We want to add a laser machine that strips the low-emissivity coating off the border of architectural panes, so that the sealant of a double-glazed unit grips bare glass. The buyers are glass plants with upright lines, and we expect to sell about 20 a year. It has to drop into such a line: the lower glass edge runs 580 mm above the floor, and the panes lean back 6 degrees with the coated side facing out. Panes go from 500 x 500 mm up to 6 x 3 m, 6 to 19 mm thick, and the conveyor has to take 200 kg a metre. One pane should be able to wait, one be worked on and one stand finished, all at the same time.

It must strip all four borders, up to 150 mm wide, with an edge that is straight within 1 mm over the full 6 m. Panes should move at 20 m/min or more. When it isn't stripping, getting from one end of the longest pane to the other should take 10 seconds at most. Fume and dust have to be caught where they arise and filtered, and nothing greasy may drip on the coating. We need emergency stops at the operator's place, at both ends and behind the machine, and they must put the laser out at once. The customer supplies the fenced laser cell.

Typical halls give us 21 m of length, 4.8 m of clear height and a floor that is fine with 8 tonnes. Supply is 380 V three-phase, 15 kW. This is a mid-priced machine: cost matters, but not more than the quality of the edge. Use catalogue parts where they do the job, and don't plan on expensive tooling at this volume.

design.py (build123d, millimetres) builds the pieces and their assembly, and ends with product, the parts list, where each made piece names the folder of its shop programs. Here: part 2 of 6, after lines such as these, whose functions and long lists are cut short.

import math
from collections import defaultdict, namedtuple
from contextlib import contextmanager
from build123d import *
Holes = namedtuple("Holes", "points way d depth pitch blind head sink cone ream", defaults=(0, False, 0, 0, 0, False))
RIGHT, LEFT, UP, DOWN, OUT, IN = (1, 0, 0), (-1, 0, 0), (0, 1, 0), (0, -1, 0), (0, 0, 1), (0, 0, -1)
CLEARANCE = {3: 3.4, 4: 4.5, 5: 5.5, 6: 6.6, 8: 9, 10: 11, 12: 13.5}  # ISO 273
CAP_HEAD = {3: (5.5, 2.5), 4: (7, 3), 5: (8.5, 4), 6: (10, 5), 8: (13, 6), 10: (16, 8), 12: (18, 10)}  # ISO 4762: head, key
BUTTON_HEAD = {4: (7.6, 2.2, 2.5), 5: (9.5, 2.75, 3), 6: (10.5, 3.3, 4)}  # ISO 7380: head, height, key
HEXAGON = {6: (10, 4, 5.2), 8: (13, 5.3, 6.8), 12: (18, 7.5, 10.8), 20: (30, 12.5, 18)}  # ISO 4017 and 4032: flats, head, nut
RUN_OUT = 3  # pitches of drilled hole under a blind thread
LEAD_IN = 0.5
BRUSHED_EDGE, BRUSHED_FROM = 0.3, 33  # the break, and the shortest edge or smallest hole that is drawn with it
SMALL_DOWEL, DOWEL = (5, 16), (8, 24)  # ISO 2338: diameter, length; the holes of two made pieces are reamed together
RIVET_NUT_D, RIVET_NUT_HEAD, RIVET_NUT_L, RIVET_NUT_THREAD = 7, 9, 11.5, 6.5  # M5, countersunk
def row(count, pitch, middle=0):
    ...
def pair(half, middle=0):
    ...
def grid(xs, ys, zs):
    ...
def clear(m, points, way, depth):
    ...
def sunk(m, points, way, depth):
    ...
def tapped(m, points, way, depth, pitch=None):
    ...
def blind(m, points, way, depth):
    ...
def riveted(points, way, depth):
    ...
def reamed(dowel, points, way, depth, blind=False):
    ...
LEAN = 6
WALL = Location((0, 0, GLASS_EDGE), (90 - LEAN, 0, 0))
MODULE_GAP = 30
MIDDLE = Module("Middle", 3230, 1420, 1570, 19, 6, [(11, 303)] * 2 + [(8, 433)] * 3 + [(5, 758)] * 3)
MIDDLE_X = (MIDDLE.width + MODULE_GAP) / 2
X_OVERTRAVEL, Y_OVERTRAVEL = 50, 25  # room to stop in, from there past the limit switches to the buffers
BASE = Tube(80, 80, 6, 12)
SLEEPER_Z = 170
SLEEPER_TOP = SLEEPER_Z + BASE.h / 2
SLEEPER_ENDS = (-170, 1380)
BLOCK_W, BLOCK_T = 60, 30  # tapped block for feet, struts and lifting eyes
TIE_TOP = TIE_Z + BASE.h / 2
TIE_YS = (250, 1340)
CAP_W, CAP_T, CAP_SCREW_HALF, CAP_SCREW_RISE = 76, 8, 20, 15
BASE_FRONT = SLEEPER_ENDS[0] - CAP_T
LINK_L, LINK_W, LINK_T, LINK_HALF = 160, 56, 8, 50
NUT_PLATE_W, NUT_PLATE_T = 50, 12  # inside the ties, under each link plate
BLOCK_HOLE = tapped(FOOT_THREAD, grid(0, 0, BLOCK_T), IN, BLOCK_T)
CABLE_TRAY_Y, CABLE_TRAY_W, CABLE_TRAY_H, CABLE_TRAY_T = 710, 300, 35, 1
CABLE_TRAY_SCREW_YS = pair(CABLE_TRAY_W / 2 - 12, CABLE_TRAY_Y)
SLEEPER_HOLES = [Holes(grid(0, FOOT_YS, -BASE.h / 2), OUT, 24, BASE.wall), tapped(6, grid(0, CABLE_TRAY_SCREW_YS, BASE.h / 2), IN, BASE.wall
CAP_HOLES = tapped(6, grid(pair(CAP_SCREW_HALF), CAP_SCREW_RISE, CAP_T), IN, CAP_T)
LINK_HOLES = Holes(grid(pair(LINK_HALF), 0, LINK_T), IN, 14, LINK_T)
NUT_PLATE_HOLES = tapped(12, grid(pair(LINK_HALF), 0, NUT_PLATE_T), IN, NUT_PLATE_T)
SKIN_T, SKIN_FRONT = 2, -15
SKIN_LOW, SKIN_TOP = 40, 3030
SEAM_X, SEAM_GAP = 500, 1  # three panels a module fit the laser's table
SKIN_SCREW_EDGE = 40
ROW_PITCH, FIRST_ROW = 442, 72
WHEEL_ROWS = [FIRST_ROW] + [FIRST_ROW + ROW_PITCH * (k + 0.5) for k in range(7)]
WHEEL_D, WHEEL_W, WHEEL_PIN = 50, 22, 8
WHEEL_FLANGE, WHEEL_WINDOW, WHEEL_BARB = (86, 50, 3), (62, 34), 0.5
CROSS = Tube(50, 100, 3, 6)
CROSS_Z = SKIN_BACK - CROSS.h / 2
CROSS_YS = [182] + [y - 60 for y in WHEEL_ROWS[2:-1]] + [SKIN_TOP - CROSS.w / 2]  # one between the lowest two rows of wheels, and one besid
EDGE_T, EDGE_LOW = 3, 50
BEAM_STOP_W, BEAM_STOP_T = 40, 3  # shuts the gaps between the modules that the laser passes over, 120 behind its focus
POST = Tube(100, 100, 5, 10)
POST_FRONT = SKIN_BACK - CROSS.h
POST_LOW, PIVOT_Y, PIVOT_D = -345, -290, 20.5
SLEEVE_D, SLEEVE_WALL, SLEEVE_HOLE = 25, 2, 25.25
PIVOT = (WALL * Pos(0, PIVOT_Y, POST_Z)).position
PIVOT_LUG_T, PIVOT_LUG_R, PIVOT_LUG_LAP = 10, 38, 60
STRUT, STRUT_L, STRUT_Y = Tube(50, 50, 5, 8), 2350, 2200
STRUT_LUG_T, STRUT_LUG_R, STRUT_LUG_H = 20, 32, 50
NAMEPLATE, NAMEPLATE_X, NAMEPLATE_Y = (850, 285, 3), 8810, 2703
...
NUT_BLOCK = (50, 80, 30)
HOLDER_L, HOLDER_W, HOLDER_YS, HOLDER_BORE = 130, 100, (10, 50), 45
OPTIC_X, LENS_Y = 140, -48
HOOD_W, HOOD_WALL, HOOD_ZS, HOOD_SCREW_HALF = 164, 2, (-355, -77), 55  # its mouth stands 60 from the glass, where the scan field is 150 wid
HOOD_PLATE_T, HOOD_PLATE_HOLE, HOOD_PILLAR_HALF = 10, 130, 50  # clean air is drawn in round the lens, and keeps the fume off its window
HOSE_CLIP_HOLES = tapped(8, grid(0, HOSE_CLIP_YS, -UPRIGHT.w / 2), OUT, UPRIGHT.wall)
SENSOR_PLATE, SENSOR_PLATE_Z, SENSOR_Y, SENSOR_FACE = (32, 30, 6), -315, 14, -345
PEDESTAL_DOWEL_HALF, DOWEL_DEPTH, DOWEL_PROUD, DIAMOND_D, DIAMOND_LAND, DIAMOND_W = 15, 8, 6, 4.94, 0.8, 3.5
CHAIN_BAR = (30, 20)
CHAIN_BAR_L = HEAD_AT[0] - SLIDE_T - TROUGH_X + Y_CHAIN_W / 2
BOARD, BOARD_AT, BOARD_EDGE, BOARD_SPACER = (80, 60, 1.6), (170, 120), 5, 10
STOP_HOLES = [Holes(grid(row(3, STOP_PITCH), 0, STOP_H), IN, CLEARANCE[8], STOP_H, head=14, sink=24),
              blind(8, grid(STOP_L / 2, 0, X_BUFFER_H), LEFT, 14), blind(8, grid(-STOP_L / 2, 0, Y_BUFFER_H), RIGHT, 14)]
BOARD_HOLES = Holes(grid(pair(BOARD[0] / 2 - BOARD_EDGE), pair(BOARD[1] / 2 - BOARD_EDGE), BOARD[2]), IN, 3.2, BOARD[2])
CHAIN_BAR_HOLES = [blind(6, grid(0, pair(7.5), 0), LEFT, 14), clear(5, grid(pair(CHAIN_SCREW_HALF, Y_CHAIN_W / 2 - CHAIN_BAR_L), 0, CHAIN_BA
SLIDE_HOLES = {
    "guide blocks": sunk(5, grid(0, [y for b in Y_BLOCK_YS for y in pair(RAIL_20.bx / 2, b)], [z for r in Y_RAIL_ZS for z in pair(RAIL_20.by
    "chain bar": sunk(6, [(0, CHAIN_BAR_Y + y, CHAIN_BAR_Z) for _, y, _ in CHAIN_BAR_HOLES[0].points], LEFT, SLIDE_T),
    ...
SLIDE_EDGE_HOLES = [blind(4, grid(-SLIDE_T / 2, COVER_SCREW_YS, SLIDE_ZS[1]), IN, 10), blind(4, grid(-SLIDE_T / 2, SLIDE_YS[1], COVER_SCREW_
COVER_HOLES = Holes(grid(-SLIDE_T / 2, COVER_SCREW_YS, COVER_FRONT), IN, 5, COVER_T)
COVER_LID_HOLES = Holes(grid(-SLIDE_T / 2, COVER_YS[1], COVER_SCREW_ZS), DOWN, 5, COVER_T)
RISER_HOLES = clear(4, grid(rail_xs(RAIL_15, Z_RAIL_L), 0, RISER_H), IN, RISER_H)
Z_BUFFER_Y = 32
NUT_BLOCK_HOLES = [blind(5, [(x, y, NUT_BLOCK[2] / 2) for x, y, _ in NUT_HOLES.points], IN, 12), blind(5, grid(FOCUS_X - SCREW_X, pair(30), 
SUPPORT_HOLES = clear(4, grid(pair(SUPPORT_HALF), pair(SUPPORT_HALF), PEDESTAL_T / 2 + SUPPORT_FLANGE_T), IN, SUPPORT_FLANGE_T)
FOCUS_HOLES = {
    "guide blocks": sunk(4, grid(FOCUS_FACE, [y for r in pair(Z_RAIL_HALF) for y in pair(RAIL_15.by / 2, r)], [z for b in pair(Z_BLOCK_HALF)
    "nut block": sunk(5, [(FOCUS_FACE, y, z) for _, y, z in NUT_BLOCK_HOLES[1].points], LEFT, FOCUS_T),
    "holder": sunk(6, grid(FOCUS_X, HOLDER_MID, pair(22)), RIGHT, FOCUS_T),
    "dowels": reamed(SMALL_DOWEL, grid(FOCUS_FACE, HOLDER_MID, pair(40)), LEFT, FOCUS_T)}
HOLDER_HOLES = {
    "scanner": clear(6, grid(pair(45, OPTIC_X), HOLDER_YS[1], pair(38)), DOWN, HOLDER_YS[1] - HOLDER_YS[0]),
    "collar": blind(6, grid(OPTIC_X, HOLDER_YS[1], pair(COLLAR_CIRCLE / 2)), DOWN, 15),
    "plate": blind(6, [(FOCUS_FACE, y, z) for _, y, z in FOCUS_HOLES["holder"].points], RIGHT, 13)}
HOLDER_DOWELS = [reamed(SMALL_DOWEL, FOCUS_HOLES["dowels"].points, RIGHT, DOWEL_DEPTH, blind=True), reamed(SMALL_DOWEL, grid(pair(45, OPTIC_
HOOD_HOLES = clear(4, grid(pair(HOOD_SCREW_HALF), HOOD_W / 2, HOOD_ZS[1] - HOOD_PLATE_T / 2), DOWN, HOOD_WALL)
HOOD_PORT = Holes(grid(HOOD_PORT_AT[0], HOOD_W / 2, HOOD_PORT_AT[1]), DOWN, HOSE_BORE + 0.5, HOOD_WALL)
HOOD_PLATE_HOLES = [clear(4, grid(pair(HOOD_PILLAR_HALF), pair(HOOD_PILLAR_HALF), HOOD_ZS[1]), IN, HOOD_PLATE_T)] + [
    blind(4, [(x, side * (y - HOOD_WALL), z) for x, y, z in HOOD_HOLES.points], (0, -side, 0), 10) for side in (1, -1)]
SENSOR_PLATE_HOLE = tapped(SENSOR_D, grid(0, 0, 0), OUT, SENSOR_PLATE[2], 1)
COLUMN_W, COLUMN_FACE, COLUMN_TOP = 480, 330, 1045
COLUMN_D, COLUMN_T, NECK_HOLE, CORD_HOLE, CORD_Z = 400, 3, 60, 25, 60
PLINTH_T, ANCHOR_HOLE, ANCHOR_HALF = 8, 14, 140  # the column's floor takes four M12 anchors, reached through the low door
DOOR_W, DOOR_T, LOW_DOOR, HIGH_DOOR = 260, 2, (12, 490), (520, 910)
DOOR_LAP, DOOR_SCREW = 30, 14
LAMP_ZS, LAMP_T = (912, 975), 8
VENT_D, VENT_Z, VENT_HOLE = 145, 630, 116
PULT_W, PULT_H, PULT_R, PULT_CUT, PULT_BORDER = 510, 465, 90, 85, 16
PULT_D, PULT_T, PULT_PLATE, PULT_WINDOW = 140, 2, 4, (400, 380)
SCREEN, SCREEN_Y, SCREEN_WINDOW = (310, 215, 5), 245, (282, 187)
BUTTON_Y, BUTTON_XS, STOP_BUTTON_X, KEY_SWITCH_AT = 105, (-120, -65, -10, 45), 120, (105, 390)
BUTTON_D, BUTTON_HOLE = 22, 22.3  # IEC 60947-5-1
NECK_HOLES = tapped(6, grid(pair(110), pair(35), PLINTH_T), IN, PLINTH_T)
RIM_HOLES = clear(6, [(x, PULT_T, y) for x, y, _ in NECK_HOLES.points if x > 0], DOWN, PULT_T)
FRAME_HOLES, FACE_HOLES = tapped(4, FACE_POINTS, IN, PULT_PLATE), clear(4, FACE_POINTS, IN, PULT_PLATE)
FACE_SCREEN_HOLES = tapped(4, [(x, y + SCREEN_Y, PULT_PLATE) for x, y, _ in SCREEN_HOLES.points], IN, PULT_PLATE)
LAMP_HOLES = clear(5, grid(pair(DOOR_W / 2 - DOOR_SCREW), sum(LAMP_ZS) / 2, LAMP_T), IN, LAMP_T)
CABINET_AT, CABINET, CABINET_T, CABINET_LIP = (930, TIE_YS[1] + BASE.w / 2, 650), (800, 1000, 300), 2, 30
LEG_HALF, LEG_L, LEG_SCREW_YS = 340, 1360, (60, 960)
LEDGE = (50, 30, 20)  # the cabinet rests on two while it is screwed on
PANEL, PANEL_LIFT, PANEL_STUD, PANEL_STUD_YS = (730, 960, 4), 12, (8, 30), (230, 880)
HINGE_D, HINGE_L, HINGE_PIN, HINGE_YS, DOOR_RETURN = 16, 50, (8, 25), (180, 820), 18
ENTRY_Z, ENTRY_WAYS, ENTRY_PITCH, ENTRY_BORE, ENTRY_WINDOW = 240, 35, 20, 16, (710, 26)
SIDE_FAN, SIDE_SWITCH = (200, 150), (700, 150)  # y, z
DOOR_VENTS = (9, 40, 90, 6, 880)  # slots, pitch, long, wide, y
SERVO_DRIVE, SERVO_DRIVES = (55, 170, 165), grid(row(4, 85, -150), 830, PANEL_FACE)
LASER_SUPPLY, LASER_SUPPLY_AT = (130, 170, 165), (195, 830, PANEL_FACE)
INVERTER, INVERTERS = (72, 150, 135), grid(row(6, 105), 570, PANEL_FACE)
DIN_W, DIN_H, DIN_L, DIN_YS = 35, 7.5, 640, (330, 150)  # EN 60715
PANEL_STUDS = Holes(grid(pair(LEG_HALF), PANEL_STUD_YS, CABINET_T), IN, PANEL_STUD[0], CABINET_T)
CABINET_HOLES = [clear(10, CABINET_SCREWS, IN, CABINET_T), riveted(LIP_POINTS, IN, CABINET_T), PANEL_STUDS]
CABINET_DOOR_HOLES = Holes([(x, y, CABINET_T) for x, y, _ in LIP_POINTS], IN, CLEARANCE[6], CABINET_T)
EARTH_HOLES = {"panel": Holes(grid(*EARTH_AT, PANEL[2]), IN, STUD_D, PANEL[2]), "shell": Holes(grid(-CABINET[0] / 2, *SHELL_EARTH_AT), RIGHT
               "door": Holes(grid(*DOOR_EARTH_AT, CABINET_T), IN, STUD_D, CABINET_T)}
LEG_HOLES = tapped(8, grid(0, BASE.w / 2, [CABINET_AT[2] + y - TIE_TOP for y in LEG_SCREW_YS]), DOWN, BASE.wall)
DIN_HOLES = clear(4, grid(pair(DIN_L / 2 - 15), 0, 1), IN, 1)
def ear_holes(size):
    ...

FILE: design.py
PANEL_HOLES = [clear(8, [(x, y, PANEL[2]) for x, y, _ in PANEL_STUDS.points], IN, PANEL[2]),
               tapped(4, [(x, y + e, PANEL[2]) for size, places in ((SERVO_DRIVE, SERVO_DRIVES), (LASER_SUPPLY, [LASER_SUPPLY_AT]), (INVERTER, INVERTERS)) for x, y, _ in places for _, e, _ in ear_holes(size).points]
                      + [(x, y, PANEL[2]) for y in DIN_YS for x, _, _ in DIN_HOLES.points], IN, PANEL[2])]


# ---- Hole patterns that differ from copy to copy of a family
def tie_holes(module):
    return clear(12, grid(pair((module.width + MODULE_GAP) / 2 - LINK_HALF), 0, BASE.h / 2), IN, BASE.wall)


def cable_tray_holes(module):
    return clear(6, grid(row(3, module.foot), CABLE_TRAY_SCREW_YS, SLEEPER_TOP + CABLE_TRAY_T), IN, CABLE_TRAY_T)


def skin_screw_xs(module):
    return pair(SEAM_X - SKIN_SCREW_EDGE) + pair(SEAM_X + SKIN_SCREW_EDGE) + pair(module.width / 2 - SKIN_SCREW_EDGE)


def wheel_points(module):
    return [(x, y) for y, (count, pitch) in zip(WHEEL_ROWS, module.rows) for x in row(count, pitch)]


def cross_rail_holes(module):
    """In front for the skins; behind for the end guards, and as the vents of the upper rails."""
    return [riveted(grid(skin_screw_xs(module), 0, CROSS.h / 2), IN, CROSS.wall), riveted(grid(pair(module.post + GUARD_TOP_SCREW_X), 0, -CROSS.h / 2), OUT, CROSS.wall)]


def roller_pitch(module):
    return (module.width - 2 * ROLLER_END) / (module.rollers - 1)


def roller_xs(module):
    return row(module.rollers, roller_pitch(module))


def bay_xs(module):
    return row(module.rollers - 1, roller_pitch(module))


def keeper_xs(module):
    return row(module.keepers, 3 * roller_pitch(module))


def chain_guide_holes(module):
    return sunk(4, grid(keeper_xs(module), CHAIN_GUIDE_H, 0), DOWN, CHAIN_GUIDE_H)._replace(d=5)


def front_screw_xs(module):
    return [x for x in bay_xs(module)[::-2] if x > 0]


def guard_screw_xs(module):
    return row(3, module.post / 2 - GUARD_SCREW_XS[0], module.post / 2)


def roller_beam_holes(module):
    top, low, wall = ROLLER_BEAM.w / 2, GUARD_SCREW_Y - ROLLER_BEAM_Y, ROLLER_BEAM.wall
    guards = [x + start for x in guard_screw_xs(module) for start in (-module.post, 0)] + [x for end in GUARD_SCREW_XS for x in pair(module.post + end)]
    units = grid([x for r in roller_xs(module) for x in pair(UNIT_HALF, r)], top, UNIT_Z - CROSS_Z)
    holes = {"units": tapped(8, units + grid(pair(TENSIONER_HALF, bay_xs(module)[0]), top, TENSIONER_Z - CROSS_Z), DOWN, wall),
             "chain guide": tapped(4, grid(keeper_xs(module), top, CHAIN_Z - CROSS_Z), DOWN, wall),
             "keepers": tapped(6, [(k + x, top, z - CROSS_Z) for k in keeper_xs(module) for x, _, z in KEEPER_HOLES[1].points], DOWN, wall),
             "rear guards": tapped(6, grid(guards, low, -ROLLER_BEAM.h / 2), OUT, wall),
             "front guards": tapped(6, grid([x for half in front_screw_xs(module) for x in pair(half)], low, ROLLER_BEAM.h / 2), IN, wall)}
    if module is MIDDLE:
        holes["datum"] = tapped(10, [(DATUM_X - MIDDLE_X + x, top, z - CROSS_Z) for x, _, z in DATUM_GUIDE_HOLES.points], DOWN, wall)
    return holes


BEAMS = {"Top left": (-BEAM_OVERHANG, -SPLICE_T, 1), "Top right": (SPLICE_T, BEAM_END, 1), "Low left": (-BEAM_END, -SPLICE_T, -1), "Low right": (SPLICE_T, BEAM_END, -1)}  # from, to, side of the rack


def arm_holes(name):
    xs, zs = pair(ARM_SCREW_HALF), ARM_SCREW_ZS[name]
    return [Holes(grid(xs, ARM.h / 2 - ARM.wall, zs), UP, ARM_HOLE, ARM.wall), Holes(grid(xs, -ARM.h / 2, zs), UP, ARM_ACCESS, ARM.wall)]


def beam_holes(start, end, side):
    def within(xs):
        return [x for x in xs if start < x < end]
    name = "Top" if side > 0 else "Low"
    switches = [tapped(SWITCH_D, grid(within(X_SWITCH_XS), X_SWITCH_Y, BEAM.h / 2), IN, BEAM.wall, 1),
                tapped(GLAND_D, grid(within(X_SWITCH_XS), X_SWITCH_Y, -BEAM.h / 2), OUT, BEAM.wall, GLAND_PITCH)]
    return [tapped(8, grid(within(rail_xs(RAIL_30, X_RAIL_L)), side * X_RAIL_OFF, BEAM.h / 2) + grid(within(row(3, STOP_PITCH, TOP_STOP_X)), X_STOP_OFF, BEAM.h / 2), IN, BEAM.wall),
            tapped(6, grid(within([X_RACK_MID + x for x in rack_xs(X_RACK_TEETH)]), side * (X_RACK_OFF - RACK_SCREW), BEAM.h / 2), IN, BEAM.wall),
            tapped(10, grid(within([x for a in ARM_XS for x in pair(ARM_SCREW_HALF, a)]), -BEAM.w / 2, [z - BEAM_ZS[name] for z in ARM_SCREW_ZS[name]]), UP, BEAM.wall),
            *(switches if side < 0 else [tapped(5, [(x, -BEAM.w / 2, GUTTER_SCREW_Z) for x in within([g + x for g in GUTTER_XS for x, _, _ in GUTTER_HOLES.points])], UP, BEAM.wall)])]


OILER_HOLE = blind(8, grid(X_PINION_X, CARRIAGE_YS[1][1], CARRIAGE_T / 2), DOWN, 12)


def carriage_holes(side):
    tow = grid(TOW_X - GANTRY_X, TOW_SCREW_YS, CARRIAGE_T) if side < 0 else []
    holes = {"guide blocks": sunk(8, grid([x for b in pair(X_BLOCK_HALF) for x in pair(RAIL_30.bx / 2, b)], pair(RAIL_30.by / 2, side * X_RAIL_OFF), CARRIAGE_T), IN, CARRIAGE_T),
             "reducer": tapped(6, grid(pair(REDUCER_HALF, X_PINION_X), pair(REDUCER_HALF, side * X_PINION_Y), CARRIAGE_T) + tow, IN, CARRIAGE_T)}
    if side > 0:
        return {**holes, "float blocks": sunk(8, grid(pair(RAIL_30.by / 2, UPRIGHT_X), [y for b in FLOAT_YS for y in pair(RAIL_30.bx / 2, b)], 0), OUT, CARRIAGE_T),
                "felt pinion": tapped(FELT_THREAD, grid(FELT_X, X_PINION_Y, CARRIAGE_T), IN, CARRIAGE_T)}
    return {**holes, "upright": sunk(10, grid(pair(UPRIGHT_SCREW_HALF, UPRIGHT_X), UPRIGHT_SCREW_YS, 0), OUT, CARRIAGE_T),
            "dowels": reamed(DOWEL, grid(UPRIGHT_X, UPRIGHT_DOWEL_YS, CARRIAGE_T), IN, CARRIAGE_T)}


UPRIGHT_HOLES = [
    tapped(5, grid(UPRIGHT.h / 2, [Y_RAIL_MID + y for y in rail_xs(RAIL_20, Y_RAIL_L)], pair(Y_RAIL_HALF)), LEFT, UPRIGHT.wall),
    tapped(6, grid(UPRIGHT.h / 2, [Y_RACK_MID + y for y in rack_xs(Y_RACK_TEETH)], Y_RACK_OFF - RACK_SCREW), LEFT, UPRIGHT.wall),
    tapped(8, grid(UPRIGHT.h / 2, [y for s in Y_STOP_YS for y in row(3, STOP_PITCH, s)], Y_STOP_OFF), LEFT, UPRIGHT.wall),
    tapped(10, grid(pair(UPRIGHT_SCREW_HALF), [LOW_BEAM_Y + y for y in UPRIGHT_SCREW_YS], -UPRIGHT.w / 2), OUT, UPRIGHT.wall),
    reamed(DOWEL, grid(0, [LOW_BEAM_Y + y for y in UPRIGHT_DOWEL_YS], -UPRIGHT.w / 2), OUT, UPRIGHT.wall),
    tapped(8, grid(0, [FLOAT_RAIL_Y + y for y in rail_xs(RAIL_30, FLOAT_RAIL_L)], -UPRIGHT.w / 2), OUT, UPRIGHT.wall),
    HOSE_CLIP_HOLES,
    tapped(5, grid(0, DUCT_SCREW_YS, UPRIGHT.w / 2), IN, UPRIGHT.wall),
    tapped(8, grid(-UPRIGHT.h / 2, HANGER_YS, [z - UPRIGHT_Z for z in HANGER_SCREW_ZS])
           + [(-UPRIGHT.h / 2, at + y, z - UPRIGHT_Z) for at, holes in ((FILTER_Y, SHELF_HOLES[0]), (SOURCE_Y, SHELF_HOLES[0]), (SOURCE_Y + SOURCE_H, STAY_HOLES[0])) for _, y, z in holes.points], RIGHT, UPRIGHT.wall)]


def seat_holes(patterns, way):
    """Waxed plugs in the holes of the tube keep these open."""
    return [Holes([tuple(Vector(point) - Vector(way) * SEAT_T) for point in holes.points], way, holes.d + 1, SEAT_T) for holes in patterns if holes.way == way]


def pedestal_screws(high):
    return Holes(grid(high - SCREW_X, pair(PEDESTAL_HALF), 0), LEFT, CLEARANCE[6], high, head=11, sink=high - 38)


TAIL_HOLES = [pedestal_screws(PEDESTAL_H), blind(4, grid(0, Z_BUFFER_Y, PEDESTAL_T / 2), IN, 10)]
FIXED_HOLES = [pedestal_screws(PEDESTAL_H), blind(4, grid(0, Z_BUFFER_Y, -PEDESTAL_T / 2), OUT, 10), blind(4, [(x, y, PEDESTAL_T / 2) for x, y, _ in SUPPORT_HOLES.points], IN, 10)]
MOTOR_PEDESTAL_HOLES = [pedestal_screws(MOTOR_PEDESTAL_H), blind(5, [(x, y, PEDESTAL_T / 2) for x, y, _ in servo_holes(SERVO_200).points], IN, 11)]
PEDESTAL_DOWELS = reamed(SMALL_DOWEL, grid(-SCREW_X, pair(PEDESTAL_DOWEL_HALF), 0), RIGHT, DOWEL_DEPTH, blind=True)


def door_holes(ends):
    return clear(5, grid(pair(DOOR_W / 2 - DOOR_SCREW), (ends[0] + DOOR_SCREW, ends[1] - DOOR_SCREW), DOOR_T), IN, DOOR_T)


COLUMN_HOLES = riveted([(x, -COLUMN_D / 2, y) for h in (door_holes(LOW_DOOR), door_holes(HIGH_DOOR), LAMP_HOLES) for x, y, _ in h.points], UP, COLUMN_T)

# ---- Features, used inside BuildPart
CUT = Mode.SUBTRACT
RISING, SINKING = (Align.CENTER, Align.CENTER, Align.MIN), (Align.CENTER, Align.CENTER, Align.MAX)
ACROSS = {"X": Plane.YZ, "Y": Plane.ZX, "Z": Plane.XY}


def facing(point, way):
    return Plane(origin=point, z_dir=way).location


def slab(xs, ys, zs, mode=Mode.ADD):
    with Locations((min(xs), min(ys), min(zs))):
        Box(*(abs(b - a) for a, b in (xs, ys, zs)), align=Align.MIN, mode=mode)


def disc(d, start, end, at=(0, 0), axis="Z", mode=Mode.ADD):
    with Locations(ACROSS[axis].location * Pos(*at, min(start, end))):
        Cylinder(d / 2, abs(end - start), align=RISING, mode=mode)


def draw(sketch, start, end, axis="Z", mode=Mode.ADD):
    extrude(ACROSS[axis].offset(start) * sketch, amount=end - start, dir=ACROSS[axis].z_dir, mode=mode)


def drill(*patterns):
    for holes in patterns:
        with Locations(*[facing(point, -Vector(holes.way)) for point in holes.points]):
            Cylinder(holes.d / 2, holes.depth, align=SINKING, mode=CUT)
            if holes.head:
                Cylinder(holes.head / 2, holes.sink, align=SINKING, mode=CUT)
            if holes.cone:
                Cone(holes.d / 2, holes.cone / 2, (holes.cone - holes.d) / 2, align=SINKING, mode=CUT)
            if holes.blind:
                Cylinder((holes.d - holes.pitch) / 2, holes.depth + RUN_OUT * holes.pitch, align=SINKING, mode=CUT)


def seat(d, depth, point, way):
    """A bore with its lead-in."""
    with Locations(facing(point, way)):
        Cylinder(d / 2, depth, align=RISING, mode=CUT)
        Cone(d / 2 + LEAD_IN, d / 2, LEAD_IN, align=RISING, mode=CUT)


# ---- Sketches
def tube(size):
    with BuildSketch() as section:
        RectangleRounded(size.w, size.h, size.r)
        RectangleRounded(size.w - 2 * size.wall, size.h - 2 * size.wall, size.r - size.wall, mode=CUT)
    return section.sketch


def rounded(xs, ys, r, turn=0):
    with BuildSketch() as outline:
        with Locations((sum(xs) / 2, sum(ys) / 2)):
            RectangleRounded(abs(xs[1] - xs[0]), abs(ys[1] - ys[0]), r, rotation=turn)
    return outline.sketch


def oblong(long, wide, at=(0, 0), turn=0):
    with BuildSketch() as outline:
        with Locations(at):
            SlotOverall(long, wide, rotation=turn)
    return outline.sketch


def hexagon(flats):
    with BuildSketch() as outline:
        RegularPolygon(flats / 2, 6, major_radius=False)
    return outline.sketch


def polygon(corners):
    """Corners are (x, y) or (x, y, radius)."""
    with BuildSketch() as outline:
        with BuildLine():
            Polyline(*[c[:2] for c in corners], close=True)
        make_face()
        for x, y, radius in (c for c in corners if len(c) == 3):
            fillet(outline.vertices().sort_by_distance((x, y, 0))[0], radius)
    return outline.sketch


def brushed(part, shortest=BRUSHED_FROM):
    """A cut piece that is too large for the tumbler, with its long edges broken by hand."""
    normals = defaultdict(list)
    with BuildPart() as piece:
        add(part)
        for face in piece.faces():
            flat = face.normal_at() if face.geom_type == GeomType.PLANE else None
            for edge in face.edges().filter_by(lambda e: e.length > shortest * (math.pi if e.is_closed else 1)):
                normals[edge].append(face.normal_at(edge @ 0.5) if flat is None else flat)
        chamfer([edge for edge, sides in normals.items() if sides[0].get_angle(sides[-1]) > 45], BRUSHED_EDGE)
    return piece.part


def folded(line, t, radii=None):
    """The section of a bent sheet that lies to the left of the line; its inside radii are t unless given."""
    points = [Vector(*p) for p in line]
    normals = [(b - a).normalized().rotate(Axis.Z, 90) for a, b in zip(points, points[1:])]
    near, far = [line[0]], [tuple(points[0] + normals[0] * t)[:2]]
    for point, a, b, r in zip(points[1:], normals, normals[1:], radii or [t] * len(line)):
        left, mitre = a.cross(b).Z > 0, point + (a + b) * (t / (1 + a.dot(b)))
        near.append((point.X, point.Y, r + t * left))
        far.append((mitre.X, mitre.Y, r + t * (not left)))
    return polygon(near + [line[-1], tuple(points[-1] + normals[-1] * t)[:2]] + far[::-1])


# ---- Bases and struts
def make_sleeper():
    with BuildPart() as sleeper:
        draw(tube(BASE), *SLEEPER_ENDS, "Y")
        drill(*SLEEPER_HOLES)
    return sleeper.part


def make_sleeper_cap():
    with BuildPart() as cap:
        draw(rounded(pair(CAP_W / 2), pair(CAP_W / 2), BASE.r - 2), 0, CAP_T)
        drill(CAP_HOLES)
    return cap.part


def make_tapped_block(length=BLOCK_W):
    with BuildPart() as block:
        Box(length, BLOCK_W, BLOCK_T, align=RISING)
        drill(BLOCK_HOLE)
    return block.part


def make_tie(module):
    with BuildPart() as tie:
        draw(tube(BASE), *pair(module.width / 2), "X")
        drill(tie_holes(module))
    return tie.part


def make_link_plate():
    with BuildPart() as plate:
        draw(rounded(pair(LINK_L / 2), pair(LINK_W / 2), LINK_T), 0, LINK_T)
        drill(LINK_HOLES)
    return plate.part


def make_nut_plate():
    with BuildPart() as plate:
        draw(rounded(pair(LINK_L / 2), pair(NUT_PLATE_W / 2), LINK_T), 0, NUT_PLATE_T)
        drill(NUT_PLATE_HOLES)
    return plate.part


def make_pivot_lug():
    r, front, top = PIVOT_LUG_R, TIE_YS[0] - BASE.w / 2 - PIVOT.Y, TIE_TOP - PIVOT.Z
    with BuildPart() as lug:
        draw(polygon([(-r, -r, r - 8), (front, -r), (front, top), (front + PIVOT_LUG_LAP, top), (front + PIVOT_LUG_LAP, r, 10), (-r, r, r - 8)]), 0, PIVOT_LUG_T)
        disc(PIVOT_D, 0, PIVOT_LUG_T, mode=CUT)
    return lug.part


STRUT_LUG_HOLE = tapped(20, grid(0, 0, STRUT_LUG_T), IN, STRUT_LUG_T)


def make_strut_lug():
    r = STRUT_LUG_R
    with BuildPart() as lug:
        draw(polygon([(-r, -STRUT_LUG_H), (r, -STRUT_LUG_H), (r, r, r - 4), (-r, r, r - 4)]), 0, STRUT_LUG_T)
        drill(STRUT_LUG_HOLE)
    return lug.part


def make_strut():
    with BuildPart() as strut:
        draw(tube(STRUT), *pair(STRUT_L / 2))
    return strut.part


def make_cover_post():
    with BuildPart() as post:
        draw(tube(STAKE), 0, STAKE_L)
        drill(STAKE_HOLES)
    return post.part


# ---- Wall frames
def make_post():
    with BuildPart() as post:
        draw(tube(POST), POST_LOW, SKIN_TOP, "Y")
        drill(POST_HOLE)
    return post.part


def make_pivot_sleeve():
    with BuildPart() as sleeve:
        disc(SLEEVE_D, *pair(POST.h / 2), axis="X")
        disc(SLEEVE_D - 2 * SLEEVE_WALL, *pair(POST.h / 2), axis="X", mode=CUT)
    return sleeve.part


def make_cross_rail(module):
    with BuildPart() as rail:
        draw(tube(CROSS), *pair(module.width / 2 - EDGE_T), "X")
        drill(*cross_rail_holes(module))
    return rail.part


def make_edge_strip():
    with BuildPart() as strip:
        slab(pair(EDGE_T / 2), (EDGE_LOW, SKIN_TOP), pair(CROSS.h / 2))
    return strip.part


def make_end_cheek():
    with BuildPart() as cheek:
        slab(pair(EDGE_T / 2), (ROLLER_BEAM_TOP, CROSS_YS[0] - CROSS.w / 2), pair(CROSS.h / 2))
        draw(rounded(pair(WHEEL_WINDOW[1] / 2 + EDGE_T, FIRST_ROW), (-WHEEL_D - EDGE_T - CROSS_Z, CROSS.h), EDGE_T), *pair(EDGE_T / 2), "X", CUT)  # room for a wall wheel
    return cheek.part


def make_beam_stop(low):
    with BuildPart() as strip:
        slab(pair(BEAM_STOP_W / 2), (low, SKIN_TOP), (-BEAM_STOP_T, 0))
    return strip.part


def make_station_pad():
    with BuildPart() as pad:
        draw(rounded(pair(STATION[0] / 2), pair(STATION[1] / 2 + STATION_EAR[0] + 4), 4), -STATION_PAD_T, 0)
        drill(STATION_PAD_HOLES)
    return pad.part


def make_roller_beam(module):
    with BuildPart() as beam:
        draw(tube(ROLLER_BEAM), *pair(module.width / 2), "X")
        drill(*roller_beam_holes(module).values())
    return beam.part


def make_gearmotor_plate():
    with BuildPart() as plate:
        draw(rounded((-GEAR_PLATE_H / 2, GEAR_PLATE_LAP), pair(GEAR_PLATE_H / 2), GEAR_PLATE_T), 0, GEAR_PLATE_T)
        disc(GEAR_PLATE_BORE, 0, GEAR_PLATE_T, mode=CUT)
        drill(GEAR_PLATE_HOLES)
    return plate.part


def make_datum_pad():
    half, back = DATUM_FOOT[0] / 2, DATUM_ZS[0] - DATUM_FOOT[1]
    root = DATUM_BED - ROLLER_BEAM.w + ROLLER_BEAM.r
    with BuildPart() as pad:
        draw(polygon([(root, POST_FRONT), (-half, back, 8), (half, back, 4), (half, DATUM_ZS[0], 8), (0, POST_FRONT)]), -DATUM_W / 2 - DATUM_PAD_T, -DATUM_W / 2, "X")
        drill(DATUM_PAD_HOLES)
    return pad.part


def make_datum_guide():
    half, foot = DATUM_GUIDE_W / 2, DATUM_BED + DATUM_GUIDE_FOOT
    with BuildPart() as guide:
        draw(polygon([(DATUM_GUIDE_TOE, DATUM_BED), (0, DATUM_BED), (half, foot), (half, half, 8), (-half, half, 8), (-half, foot, 8), (DATUM_GUIDE_TOE, foot)]), *DATUM_GUIDE_ZS)
        seat(DATUM_BORE, DATUM_GUIDE_ZS[1] - DATUM_GUIDE_ZS[0], (0, 0, DATUM_GUIDE_ZS[1]), IN)
        drill(DATUM_GUIDE_HOLES)
    return guide.part


def make_skin(module, side=True, sensors=()):
    """The centre panel or a side panel of a module; the left one is the right one turned over."""
    start, end = (SEAM_X + SEAM_GAP, module.width / 2) if side else pair(SEAM_X)
    with BuildPart() as skin:
        with BuildSketch():
            with Locations((start, SKIN_LOW)):
                Rectangle(end - start, SKIN_TOP - SKIN_LOW, align=Align.MIN)
            with Locations([p for p in wheel_points(module) if start < p[0] < end]):
                Rectangle(*WHEEL_WINDOW, mode=CUT)
            with Locations([(x, y) for x in skin_screw_xs(module) if start < x < end for y in CROSS_YS]):
                Circle(CLEARANCE[6] / 2, mode=CUT)
            for x in sensors:
                with Locations((x, PANE_SENSOR_Y)):
                    Circle(SENSOR_D / 2 + 0.2, mode=CUT)
        extrude(amount=SKIN_T / 2, both=True)
    return skin.part


def make_nameplate():
    with BuildPart() as plate:
        draw(rounded(pair(NAMEPLATE[0] / 2), pair(NAMEPLATE[1] / 2), 4), 0, NAMEPLATE[2])
    return plate.part


def make_trim(line, holes):
    with BuildPart() as trim:
        draw(folded(line, TRIM_T, [TRIM_BEND] * 2), *pair(TRIM_L / 2), "X")
        drill(holes)
    return trim.part


# ---- Conveyor
def make_shaft(back, keys):  # without the knurl on its front end
    with BuildPart() as shaft:
        disc(SHAFT_D, back, SHAFT_FRONT)
        chamfer(shaft.edges().filter_by(GeomType.CIRCLE), 2 * LEAD_IN)
        for middle, length in keys:
            draw(oblong(length, KEY_W, (0, middle), 90), SHAFT_D / 2 - KEY_SEAT, SHAFT_D, "X", CUT)
    return shaft.part


def make_roller_core():
    with BuildPart() as core:
        disc(CORE_D, 0, ROLLER_W)
        disc(CORE_HUB_D, -CORE_HUB_L, 0)
        seat(CORE_BORE, CORE_HUB_L + ROLLER_W, (0, 0, -CORE_HUB_L), OUT)
    return core.part

def make_roller_tyre():
    with BuildPart() as tyre:
        disc(ROLLER_D, 0, ROLLER_W)
        chamfer(tyre.edges().filter_by(GeomType.CIRCLE), TYRE_EDGE)
        disc(CORE_D, 0, ROLLER_W, mode=CUT)
    return tyre.part


def make_bearing_shim():
    with BuildPart() as shim:
        draw(rounded(pair(UNIT_L / 2, UNIT_Z), pair(UNIT_FOOT / 2), 3), BED, -UNIT_H, "Y")
        drill(clear(8, [(x, -UNIT_H, z) for x, _, z in UNIT_HOLES.points], DOWN, UNIT_SHIM))
    return shim.part


def make_chain_guard(end, screw_xs, side=1, shaft=False):
    back = POST_FRONT - GUARD_T
    with BuildPart() as guard:
        draw(folded([(GUARD_LOW, back), (GUARD_TOP, back), (GUARD_TOP, POST_FRONT - GUARD_LIP)], GUARD_T, [GUARD_BEND]), *sorted((side * GUARD_START, side * end)), "X")
        if shaft:
            disc(GUARD_HOLE, back, POST_FRONT, (side * DRIVE_X, ROLLER_Y), mode=CUT)
        if end == GUARD_END:
            drill(clear(6, grid(side * GUARD_TOP_SCREW_X, CROSS_YS[0], POST_FRONT), IN, GUARD_T))
        drill(Holes(grid([side * x for x in screw_xs], GUARD_SCREW_Y, POST_FRONT), IN, 7.5, GUARD_T))
    return guard.part


def make_front_guard(module):
    """It carries the skin on down to the roller beam, behind the rollers; the left one is the right one turned over."""
    with BuildPart() as guard:
        with BuildSketch():
            with Locations((SEAM_GAP / 2, GUARD_LOW)):
                Rectangle(FRONT_GUARD_ENDS[module.name] - SEAM_GAP / 2, SKIN_LOW - SEAM_GAP - GUARD_LOW, align=Align.MIN)
            with Locations([(x, GUARD_LOW) for x in roller_xs(module) if x >= 0]):
                SlotCenterToCenter(2 * (ROLLER_Y - GUARD_LOW), GUARD_HOLE, rotation=90, mode=CUT)
            with Locations([(x, GUARD_SCREW_Y) for x in front_screw_xs(module)]):
                Circle(7.5 / 2, mode=CUT)
        extrude(amount=SKIN_T / 2, both=True)
    return guard.part


def make_chain_keeper():
    """It stands on the roller beam and carries the return guide."""
    top = RETURN_Y - CHAIN_GUIDE_H
    with BuildPart() as keeper:
        draw(folded([(top, CHAIN_Z - CHAIN_GUIDE_W / 2), (top, KEEPER_FRONT), (BED + KEEPER_T, KEEPER_FRONT), (BED + KEEPER_T, KEEPER_TOE)], KEEPER_T), *pair(KEEPER_W / 2), "X")
        drill(*KEEPER_HOLES)
    return keeper.part


def make_datum_tip():
    with BuildPart() as tip:
        disc(DATUM_TIP_D, 0, DATUM_TIP_L)
        drill(DATUM_TIP_HOLE)
    return tip.part


def make_datum_cap():
    """It covers the tip's end, and its neck lines the hole round the screw's head."""
    top = DATUM_TIP_L + DATUM_CAP_T
    with BuildPart() as cap:
        disc(DATUM_CAP_D, DATUM_TIP_L, top)
        chamfer(cap.edges().sort_by(Axis.Z)[-1], 2 * LEAD_IN)
        disc(DATUM_CAP_NECK, top - DATUM_CAP_HOLE.depth, DATUM_TIP_L)
        drill(DATUM_CAP_HOLE)
    return cap.part


# ---- Rail beams
def make_arm(name):
    with BuildPart() as arm:
        draw(tube(ARM), *ARM_ZS[name])
        drill(*arm_holes(name))
    return arm.part


def make_arm_root_plate():
    with BuildPart() as plate:
        draw(rounded(pair(ARM.w / 2 + ROOT_PLATE_RIM), pair(ARM.h / 2 + ROOT_PLATE_RIM), ARM.r), 0, ROOT_PLATE_T)
    return plate.part


def make_beam_shim():
    with BuildPart() as shim:
        draw(rounded(pair(SHIM_W / 2), pair(SHIM_W / 2), 3), 0, SHIM_T)
        disc(ARM_HOLE, 0, SHIM_T, mode=CUT)
    return shim.part


def make_rail_beam(start, end, side):
    with BuildPart() as beam:
        draw(tube(BEAM), start, end, "X")
        drill(*beam_holes(start, end, side))
    return beam.part


def make_beam_seat(name):
    (start, _, side), (_, end, _) = BEAMS[f"{name} left"], BEAMS[f"{name} right"]
    with BuildPart() as bed:
        slab((start, end), pair(BEAM.w / 2 - BEAM.r), (BEAM.h / 2, BEAM_SEAT))
        slab((start, end), [side * flank for flank in X_RIB], (BEAM_SEAT, BEAM_SEAT + RIB_H))
        drill(*seat_holes(beam_holes(start, end, side), IN))
    return bed.part


def make_splice_flange():
    half, r = SPLICE_W / 2, BEAM.r - 2
    with BuildPart() as flange:
        draw(polygon([(-SPLICE_DROP, -SPLICE_DROP, r), (half, -SPLICE_DROP, r), (half, half, r), (-half, half, r), (-half, SPLICE_FRONT, 6), (-SPLICE_DROP, SPLICE_FRONT, r)]), 0, SPLICE_T, "X")
        drill(SPLICE_HOLES, SPLICE_DOWELS)
    return flange.part


def make_beam_end_plate(thick=END_PLATE_T, front=END_PLATE_FRONT, hole=END_PLATE_HOLE, off=X_STOP_OFF, neck=BEAM.w / 2 + BEAM.r):
    half, (low, top) = BEAM.w / 2, pair(STOP_W / 2, off)
    with BuildPart() as plate:
        draw(polygon([(-half, -half, BEAM.r), (half, -half, BEAM.r), (half, half, BEAM.r), (top, neck, BEAM.r), (top, front, BEAM.r), (low, front, BEAM.r), (-half, half, BEAM.r)]),
             *pair(thick / 2), "X")
        drill(hole)
    return plate.part


def make_buffer_plate():
    return make_beam_end_plate(BUFFER_PLATE_T, BUFFER_PLATE_FRONT, BUFFER_PLATE_HOLE, BUFFER_POST_OFF, BUFFER_PLATE_NECK)


def make_buffer_post():
    with BuildPart() as post:
        disc(BUFFER_D, 0, BUFFER_POST_L)
        drill(*BUFFER_POST_HOLES)
    return post.part


def make_drip_gutter():
    top, (back, step, front) = -BEAM.w / 2, GUTTER_ZS
    with BuildPart() as gutter:
        draw(folded([(top, back), (top, step), (top - GUTTER_DROP, step), (top - GUTTER_DROP, front), (top - 3, front)], GUTTER_T, [GUTTER_BEND] * 3), *pair(GUTTER_L / 2), "X")
        drill(GUTTER_HOLES)
    return gutter.part


def make_stop_block():
    with BuildPart() as block:
        Box(STOP_L, STOP_W, STOP_H, align=RISING)
        drill(*STOP_HOLES)
    return block.part


def make_chain_tray(start, end):
    """Both walls of the left length run out in a round nose."""
    (middle, long, high), front, r = TRAY_WINDOW, BASE_FRONT - TRAY_W, TRAY_NOSE_R
    root, heel = start + (r + TRAY_T) * (start == TRAY_ENDS[0]), TRAY_LOW + 2 * TRAY_T + TRAY_BEND
    with BuildPart() as tray:
        draw(folded([(front, TRAY_TOP), (front, TRAY_LOW), (BASE_FRONT, TRAY_LOW), (BASE_FRONT, TRAY_TOP)], TRAY_T, [TRAY_BEND] * 2), root, end, "X")
        if root > start:
            for wall in (front, BASE_FRONT - TRAY_T):
                draw(polygon([(heel, start, r), (TRAY_TOP, start, r), (TRAY_TOP, root), (heel, root)]), wall, wall + TRAY_T, "Y")
        slab(pair(long / 2, middle), (BASE_FRONT - TRAY_T, BASE_FRONT), (TRAY_TOP - high, TRAY_TOP), CUT)
        drill(*TRAY_HOLES)
    return tray.part


def make_tray_bracket():
    """It shuts the first sleeper of the middle section in place of a cap."""
    half, r, right = CAP_W / 2, BASE.r - 2, TRAY_BRACKET_REACH + TRAY_EYE_W / 2
    under = TRAY_EYE_ZS[0] + TRAY_EYE_W / 2 - SLEEPER_Z
    with BuildPart() as bracket:
        draw(polygon([(-half, -half, r), (half, -half, r), (half, under, r), (right, under), (right, half, r), (-half, half, r)]), 0, CAP_T)
        disc(TRAY_EYE_W, 0, CAP_T, (TRAY_BRACKET_REACH, under))
        disc(BEARER_D + BEARER_GAP, 0, CAP_T, (TRAY_BRACKET_REACH, BEARER_Z - SLEEPER_Z), mode=CUT)
        drill(TRAY_BRACKET_HOLES)
    return bracket.part


def make_tray_bearer():
    with BuildPart() as bar:
        disc(BEARER_D, 0, BEARER_L)
    return bar.part


def make_tray_eye():
    (low, top), half = (z - BEARER_Z for z in TRAY_EYE_ZS), TRAY_EYE_W / 2
    with BuildPart() as eye:
        draw(polygon([(-half, low + half), (half, low + half), (half, top, 8), (-half, top, 8)]), 0, TRAY_EYE_T)
        disc(TRAY_EYE_W, 0, TRAY_EYE_T, (0, low + half))
        disc(BEARER_D + TRAY_EYE_PLAY, 0, TRAY_EYE_T, mode=CUT)
    return eye.part


# ---- Travelling beam
def make_carriage(side):
    (near, far), long, step = CARRIAGE_YS[side][::side], CARRIAGE_L / 2, side * CARRIAGE_STEP
    half = [(long - X_OVERTRAVEL, near), (long - X_OVERTRAVEL, step), (long, step), (long, far)]
    gable = [(x, GABLE_TOP - abs(x - X_PINION_X) * math.tan(math.radians(GABLE_SLOPE))) for x in (-long, X_PINION_X, GABLE_END)]
    left = [(-x, y) for x, y in half[::-1]] if side > 0 else [(-long, far)] + gable + [(GABLE_END, near)]
    with BuildPart() as plate:
        draw(polygon([(x, y, CARRIAGE_R) for x, y in half + left]), 0, CARRIAGE_T)
        seat(REDUCER_D, CARRIAGE_T, (X_PINION_X, side * X_PINION_Y, CARRIAGE_T), IN)
        drill(*carriage_holes(side).values())
        if side > 0:
            drill(OILER_HOLE)
    return plate.part


def make_upright():
    with BuildPart() as upright:
        draw(tube(UPRIGHT), *UPRIGHT_ENDS, "Y")
        drill(*UPRIGHT_HOLES)
    return upright.part


def make_upright_seat():
    with BuildPart() as bed:
        slab((UPRIGHT.h / 2, UPRIGHT_SEAT), UPRIGHT_ENDS, pair(UPRIGHT.w / 2 - UPRIGHT.r))
        slab((UPRIGHT_SEAT, UPRIGHT_SEAT + RIB_H), UPRIGHT_ENDS, Y_RIB)
        drill(*seat_holes(UPRIGHT_HOLES, LEFT))
    return bed.part


def make_back_seat(ends):
    with BuildPart() as bed:
        slab(pair(UPRIGHT.h / 2 - UPRIGHT.r), ends, (UPRIGHT_BACK, -UPRIGHT.w / 2))
        drill(*seat_holes(UPRIGHT_HOLES, OUT))
    return bed.part


def make_chain_trough():
    wide, high, middle = TROUGH_WINDOW
    with BuildPart() as trough:
        draw(folded([(TROUGH_H, TROUGH_W / 2), (0, TROUGH_W / 2), (0, -TROUGH_W / 2), (TROUGH_H, -TROUGH_W / 2)], TROUGH_T, [TROUGH_BEND] * 2), *TROUGH_ENDS, "Y")
        draw(rounded(pair(wide / 2), pair(high / 2, middle), 10), 0, TROUGH_T, mode=CUT)
        drill(TROUGH_HOLES)
    return trough.part


def make_trough_hanger():
    reach = TROUGH_X - TROUGH_W / 2 + 15 - UPRIGHT_LEFT
    with BuildPart() as hanger:
        draw(folded([(TROUGH_Z, reach), (TROUGH_Z, 0), (TROUGH_Z - HANGER_LEG, 0)], HANGER_T), *pair(HANGER_W / 2), "Y")
        drill(HANGER_HOLES)
    return hanger.part


def make_shelf():
    with BuildPart() as shelf:
        draw(folded([(0, -SHELF_LEG), (0, 0), (-SHELF_REACH, 0)], SHELF_T, [SHELF_BEND]), *SHELF_ZS)
        draw(polygon([(SHELF_ZS[0], 0), (SHELF_ZS[0], RIDER_OFF + RIDER_W / 2), (SHELF_ROOT, -4 * SHELF_T), (SHELF_ROOT, 0)]), -SHELF_LEG, 0, "Y", CUT)
        drill(*SHELF_HOLES)
    return shelf.part


def make_filter_shelf():
    back = FILTER_SHELF_BACK
    with BuildPart() as shelf:
        draw(folded([(0, -SHELF_LEG), (0, 0), (-FILTER_SHELF_REACH, 0)], SHELF_T, [SHELF_BEND]), back, SHELF_ZS[1])
        draw(polygon([(back, 0), (back, FILTER_OFF + FILTER_D / 2), (SHELF_ROOT, -4 * SHELF_T), (SHELF_ROOT, 0)]), -SHELF_LEG, 0, "Y", CUT)
        disc(FILTER_PILOT + 1, -SHELF_T, 0, (FILTER_Z, FILTER_OFF), "Y", CUT)
        drill(SHELF_HOLES[0], *FILTER_SHELF_HOLES)
    return shelf.part


def make_shelf_gusset():
    reach, drop, edge = SHELF_REACH - SHELF_T - GUSSET_EDGE, SHELF_LEG - SHELF_T - GUSSET_EDGE, GUSSET_EDGE
    with BuildPart() as gusset:
        draw(polygon([(-edge, 0), (-reach, 0), (-reach, -edge), (-edge, -drop), (0, -drop), (0, -edge)]), *pair(SHELF_T / 2))
    return gusset.part


def make_rider_stay():
    with BuildPart() as stay:
        draw(folded([(-STAY_REACH, 0), (0, 0), (0, STAY_LEG)], STAY_T), SHELF_ROOT, SHELF_ZS[1])
        drill(*STAY_HOLES)
    return stay.part


def make_tow_bracket():
    floor = X_CHAIN_Z + X_CHAIN_W / 2
    top = (WALL * Pos(0, LOW_BEAM_Y + TOW_SCREW_YS[1] + 15, CARRIAGE_Z + CARRIAGE_T)).position
    heel = top.Y - (top.Z - floor) * math.tan(math.radians(LEAN))
    root = TOW_XS[1] - TOW_LEG_W
    with BuildPart() as bracket:
        draw(folded([(TOW_FRONT, floor), (heel, floor), (top.Y, top.Z)], TOW_T, [TOW_BEND]), *TOW_XS, "X")
        draw(polygon([(TOW_XS[0], 0), (TOW_XS[0], TOW_FRONT + TOW_LEG_W + 5), (root, heel - 8 * TOW_T), (root, 0)]), floor, top.Z + TOW_T, mode=CUT)
        drill(*TOW_HOLES)
    return bracket.part


# ---- Head
def make_slide_plate():
    (low, top), (back, front), (step_y, step_z), r = SLIDE_YS, SLIDE_ZS, SLIDE_STEP, SLIDE_R
    y, z, high, wide = SLIDE_WINDOW
    with BuildPart() as plate:
        draw(polygon([(low, back, 4), (step_y, back, 4), (step_y, step_z, r), (top, step_z, r), (top, front, r), (low, front, r)]), -SLIDE_T, 0, "X")
        draw(rounded(pair(high / 2, y), pair(wide / 2, z), 12), -SLIDE_T, 0, "X", CUT)
        seat(REDUCER_D, SLIDE_T, (0, Y_PINION_Y, Y_PINION_Z), LEFT)
        drill(*SLIDE_HOLES.values(), *SLIDE_EDGE_HOLES)
    return plate.part


def make_chain_bar():
    with BuildPart() as bar:
        slab((-CHAIN_BAR_L, 0), pair(CHAIN_BAR[0] / 2), pair(CHAIN_BAR[1] / 2))
        drill(*CHAIN_BAR_HOLES)
    return bar.part


def make_rail_riser():
    with BuildPart() as riser:
        Box(Z_RAIL_L, RISER_W, RISER_H, align=RISING)
        drill(RISER_HOLES)
    return riser.part


def make_pedestal(high, bore, holes):
    with BuildPart() as pedestal:
        slab((-SCREW_X, high - SCREW_X), pair(PEDESTAL_W / 2), pair(PEDESTAL_T / 2))
        seat(bore, PEDESTAL_T, (0, 0, PEDESTAL_T / 2), IN)
        drill(*holes, PEDESTAL_DOWELS)
    return pedestal.part


def make_nut_housing():
    high, wide, thick = NUT_BLOCK
    with BuildPart() as block:
        slab((FOCUS_X - SCREW_X - high, FOCUS_X - SCREW_X), pair(wide / 2), pair(thick / 2))
        seat(NUT_D, thick, (0, 0, thick / 2), IN)
        drill(*NUT_BLOCK_HOLES)
    return block.part


def make_focus_plate():
    with BuildPart() as plate:
        draw(rounded(FOCUS_YS, pair(FOCUS_L / 2), 5), FOCUS_X, FOCUS_FACE, "X")
        drill(*FOCUS_HOLES.values())
    return plate.part


def make_output_head_holder():
    with BuildPart() as holder:
        slab((FOCUS_FACE, FOCUS_FACE + HOLDER_L), HOLDER_YS, pair(HOLDER_W / 2))
        seat(HOLDER_BORE, HOLDER_YS[1] - HOLDER_YS[0], (OPTIC_X, HOLDER_YS[1], 0), DOWN)
        drill(*HOLDER_HOLES.values(), *HOLDER_DOWELS)
    return holder.part


def make_sensor_plate():
    long, wide, thick = SENSOR_PLATE
    with BuildPart() as plate:
        draw(rounded(pair(long / 2), pair(wide / 2), 3), 0, thick)
        drill(SENSOR_PLATE_HOLE)
    return plate.part


def make_fume_hood(port=True):
    """The upper half, or the lower one, which has no port."""
    half = HOOD_W / 2
    with BuildPart() as hood:
        draw(folded([(half, 0), (half, half), (-half, half), (-half, 0)], HOOD_WALL), *HOOD_ZS)
        drill(HOOD_HOLES, *[HOOD_PORT] * port)
    return hood.part


def make_hood_plate():
    inside = HOOD_W / 2 - HOOD_WALL
    with BuildPart() as plate:
        draw(rounded(pair(inside - 0.5), pair(inside), 2 * HOOD_WALL), HOOD_ZS[1] - HOOD_PLATE_T, HOOD_ZS[1])
        disc(HOOD_PLATE_HOLE, *HOOD_ZS, mode=CUT)
        drill(*HOOD_PLATE_HOLES)
    return plate.part


def make_head_cover():
    (left, right), (low, top), (cut_x, cut_y) = COVER_XS, COVER_YS, COVER_CUT
    relief = 3 * COVER_T
    with BuildPart() as cover:
        draw(folded([(COVER_LEFT_BACK, left), (COVER_FRONT, left), (COVER_FRONT, right), (COVER_BACK, right)], COVER_T), low, top - COVER_T, "Y")
        draw(polygon([(right - cut_x, low), (right, low), (right, low + cut_y), (right - relief, low + cut_y)]), COVER_BACK, COVER_FRONT, mode=CUT)
        slab((left, left + relief), (low, COVER_NOTCH[0]), (COVER_NOTCH[1], COVER_FRONT), CUT)
        drill(COVER_HOLES)
    return cover.part


def make_head_cover_lid():
    left, right = COVER_XS
    with BuildPart() as lid:
        draw(polygon([(COVER_LEFT_BACK, left), (COVER_FRONT, left, 2 * COVER_T), (COVER_FRONT, right, 2 * COVER_T), (COVER_BACK, right), (COVER_BACK, -SLIDE_T - 2), (COVER_LEFT_BACK, -SLIDE_T - 2, 5)]), COVER_YS[1] - COVER_T, COVER_YS[1], "Y")
        drill(COVER_LID_HOLES)
    return lid.part


CHEEK_SLOPE = Vector(COVER_CUT[0] - 3 * COVER_T, COVER_CUT[1])


def make_head_cover_cheek():
    with BuildPart() as cheek:
        slab((0, COVER_T), (0, CHEEK_SLOPE.length), (COVER_BACK, COVER_FRONT))
    return cheek.part


# ---- Console
COLUMN_LINE = [(-COLUMN_W / 2, COLUMN_D / 2), (-COLUMN_W / 2, (COLUMN_W - COLUMN_FACE - COLUMN_D) / 2), (-COLUMN_FACE / 2, -COLUMN_D / 2)]
COLUMN_LINE += [(-x, y) for x, y in COLUMN_LINE[::-1]]
RIM_LINE = [(0, 0), (PULT_W / 2 - PULT_CUT, 0), (PULT_W / 2, PULT_CUT), (PULT_W / 2, PULT_H), (0, PULT_H)]
RIM_RADII = [30, 30, PULT_R - PULT_T]


def pult_outline(inset):
    slant = inset * math.tan(math.radians(22.5))
    moves = [(-slant, inset), (-inset, slant), (-inset, -inset)]
    half = [(x + dx, y + dy, r + PULT_T - inset) for (x, y), (dx, dy), r in zip(RIM_LINE[1:], moves, RIM_RADII)]
    return polygon(half + [(-x, y, r) for x, y, r in half[::-1]])


def make_console_plinth():
    with BuildPart() as plinth:
        draw(polygon([(x, y, 2 * COLUMN_T) for x, y in COLUMN_LINE]), 0, PLINTH_T)
        drill(Holes(grid(pair(ANCHOR_HALF), pair(ANCHOR_HALF), PLINTH_T), IN, ANCHOR_HOLE, PLINTH_T))
    return plinth.part


def make_console_column():
    front = -COLUMN_D / 2
    with BuildPart() as column:
        draw(folded(COLUMN_LINE, COLUMN_T), PLINTH_T, COLUMN_TOP - PLINTH_T)
        for low, top in (LOW_DOOR, HIGH_DOOR):
            draw(rounded((low + DOOR_LAP, top - DOOR_LAP), pair(DOOR_W / 2 - DOOR_LAP), 10), front, front + COLUMN_T, "Y", CUT)
        disc(CORD_HOLE, front, front + COLUMN_T, (sum(LAMP_ZS) / 2, 0), "Y", CUT)
        drill(COLUMN_HOLES)
    return column.part


def make_console_back():
    back = (COLUMN_D / 2 - COLUMN_T, COLUMN_D / 2)
    with BuildPart() as plate:
        slab(pair(COLUMN_W / 2 - COLUMN_T), back, (PLINTH_T, COLUMN_TOP - PLINTH_T))
        disc(CORD_HOLE + 0.4, *back, (CORD_Z, 0), "Y", CUT)
    return plate.part


def make_console_top():
    with BuildPart() as top:
        draw(polygon([(x, y, 2 * COLUMN_T) for x, y in COLUMN_LINE]), 0, PLINTH_T)
        disc(NECK_HOLE, 0, PLINTH_T, mode=CUT)
        drill(NECK_HOLES)
    return top.part


def make_console_rim():
    with BuildPart() as rim:
        draw(folded(RIM_LINE, PULT_T, RIM_RADII), *pair(PULT_D / 2))
        disc(NECK_HOLE, 0, PULT_T, axis="Y", mode=CUT)
        drill(RIM_HOLES)
    return rim.part


def make_console_rear_plate():
    with BuildPart() as plate:
        draw(pult_outline(PULT_T), 0, PULT_PLATE)
        for x in row(7, 30):  # air outlet
            draw(oblong(70, 6, (x, PULT_H - PULT_R), 90), 0, PULT_PLATE, mode=CUT)
    return plate.part


def make_console_frame():
    with BuildPart() as frame:
        draw(pult_outline(PULT_T), 0, PULT_PLATE)
        draw(rounded(pair(PULT_WINDOW[0] / 2), pair(PULT_WINDOW[1] / 2, PULT_H / 2), 60), 0, PULT_PLATE, mode=CUT)
        drill(FRAME_HOLES)
    return frame.part


BUTTON_PLACES = [(x, BUTTON_Y) for x in (*BUTTON_XS, STOP_BUTTON_X)] + [KEY_SWITCH_AT]


def make_console_face():
    with BuildPart() as face:
        draw(pult_outline(PULT_BORDER), 0, PULT_PLATE)
        draw(rounded(pair(SCREEN_WINDOW[0] / 2), pair(SCREEN_WINDOW[1] / 2, SCREEN_Y), 2), 0, PULT_PLATE, mode=CUT)
        for at in BUTTON_PLACES:
            disc(BUTTON_HOLE, 0, PULT_PLATE, at, mode=CUT)
        drill(FACE_HOLES, FACE_SCREEN_HOLES)
    return face.part


def make_console_door(ends, vent=False):
    with BuildPart() as door:
        draw(rounded(pair(DOOR_W / 2), ends, 4), 0, DOOR_T)
        if vent:
            disc(VENT_HOLE, 0, DOOR_T, (0, VENT_Z), mode=CUT)
        drill(door_holes(ends))
    return door.part


# ---- Cabinet
def make_cabinet_leg():
    with BuildPart() as leg:
        draw(tube(BASE), 0, LEG_L)
        drill(LEG_HOLES)
    return leg.part


def make_cabinet_ledge():
    with BuildPart() as ledge:
        Box(*LEDGE, align=SINKING)
    return ledge.part

def make_cabinet_shell():
    half, high, deep = CABINET[0] / 2, *CABINET[1:]
    with BuildPart() as shell:
        draw(folded([(deep, half - CABINET_LIP), (deep, half), (0, half), (0, -half), (deep, -half), (deep, CABINET_LIP - half)], CABINET_T), 0, high, "Y")
        disc(VENT_HOLE, half - CABINET_T, half, SIDE_FAN, "X", CUT)
        disc(BUTTON_HOLE, -half, CABINET_T - half, SIDE_SWITCH, "X", CUT)
        drill(*CABINET_HOLES, EARTH_HOLES["shell"])
    return shell.part


def make_cabinet_end(entry=False):
    with BuildPart() as plate:
        draw(rounded((0, CABINET[2]), pair(CABINET[0] / 2), 2 * CABINET_T), 0, CABINET_T, "Y")
        if entry:
            slab(pair(ENTRY_WINDOW[0] / 2), (0, CABINET_T), pair(ENTRY_WINDOW[1] / 2, ENTRY_Z), CUT)
    return plate.part


def make_cabinet_door():
    half = CABINET[0] / 2 + CABINET_T
    count, pitch, long, wide, y = DOOR_VENTS
    with BuildPart() as door:
        draw(folded([(-DOOR_RETURN, half), (0, half), (0, -half), (-DOOR_RETURN, -half)], CABINET_T), -CABINET_T, CABINET[1] + CABINET_T, "Y")
        for x in row(count, pitch):
            draw(oblong(long, wide, (x, y), 90), 0, CABINET_T, mode=CUT)
        drill(CABINET_DOOR_HOLES, EARTH_HOLES["door"])
    return door.part


def make_mounting_panel():
    with BuildPart() as panel:
        draw(rounded(pair(PANEL[0] / 2), pair(PANEL[1] / 2, CABINET[1] / 2 + 5), 5), 0, PANEL[2])
        drill(*PANEL_HOLES, EARTH_HOLES["panel"])
    return panel.part


def make_head_board():
    with BuildPart() as board:
        Box(*BOARD, align=RISING)
        drill(BOARD_HOLES)
    return board.part


# ---- Bought fasteners and fittings
def make_cap_screw(d, length):
    head, key = CAP_HEAD[d]
    with BuildPart() as screw:
        disc(d, -length, 0)
        disc(head, 0, d)
        draw(hexagon(key), 0.45 * d, d, mode=CUT)
    return screw.part


def make_button_screw(d, length):
    head, high, key = BUTTON_HEAD[d]
    with BuildPart() as screw:
        disc(d, -length, 0)
        Cone(head / 2, 0.3 * head, high, align=RISING)
        draw(hexagon(key), 0.3 * high, high, mode=CUT)
    return screw.part


def make_set_screw(d, length):
    with BuildPart() as screw:
        disc(d, -length, 0)
        draw(hexagon(d / 2), -d / 2, 0, mode=CUT)
    return screw.part


def make_bolt(d, length):
    with BuildPart() as bolt:
        disc(d, -length, 0)
        draw(hexagon(HEXAGON[d][0]), 0, HEXAGON[d][1])
    return bolt.part


def make_nut(d, flats=None, high=None):
    high = high or HEXAGON[d][2]
    with BuildPart() as nut:
        draw(hexagon(flats or HEXAGON[d][0]), 0, high)
        disc(d, 0, high, mode=CUT)
    return nut.part


def make_lock_nut(d):
    flats, _, high = HEXAGON[d]
    with BuildPart() as nut:
        draw(hexagon(flats), 0, high)
        with Locations((0, 0, high)):
            Cone(0.47 * flats, 0.4 * flats, 0.3 * d, align=RISING)  # collar with the nylon ring
        disc(d, 0, high + 0.3 * d, mode=CUT)
    return nut.part


def make_rivet_nut():  # without the fold behind the sheet that sets it
    with BuildPart() as nut:
        disc(RIVET_NUT_D, -RIVET_NUT_L, 0)
        Cone(RIVET_NUT_D / 2, RIVET_NUT_HEAD / 2, (RIVET_NUT_HEAD - RIVET_NUT_D) / 2, align=SINKING)
        drill(Holes(grid(0, 0, 0), IN, 5, RIVET_NUT_L, head=5.6, sink=RIVET_NUT_L - RIVET_NUT_THREAD))
    return nut.part


def make_stud(d, length):
    with BuildPart() as stud:
        disc(d, 0, length)
    return stud.part
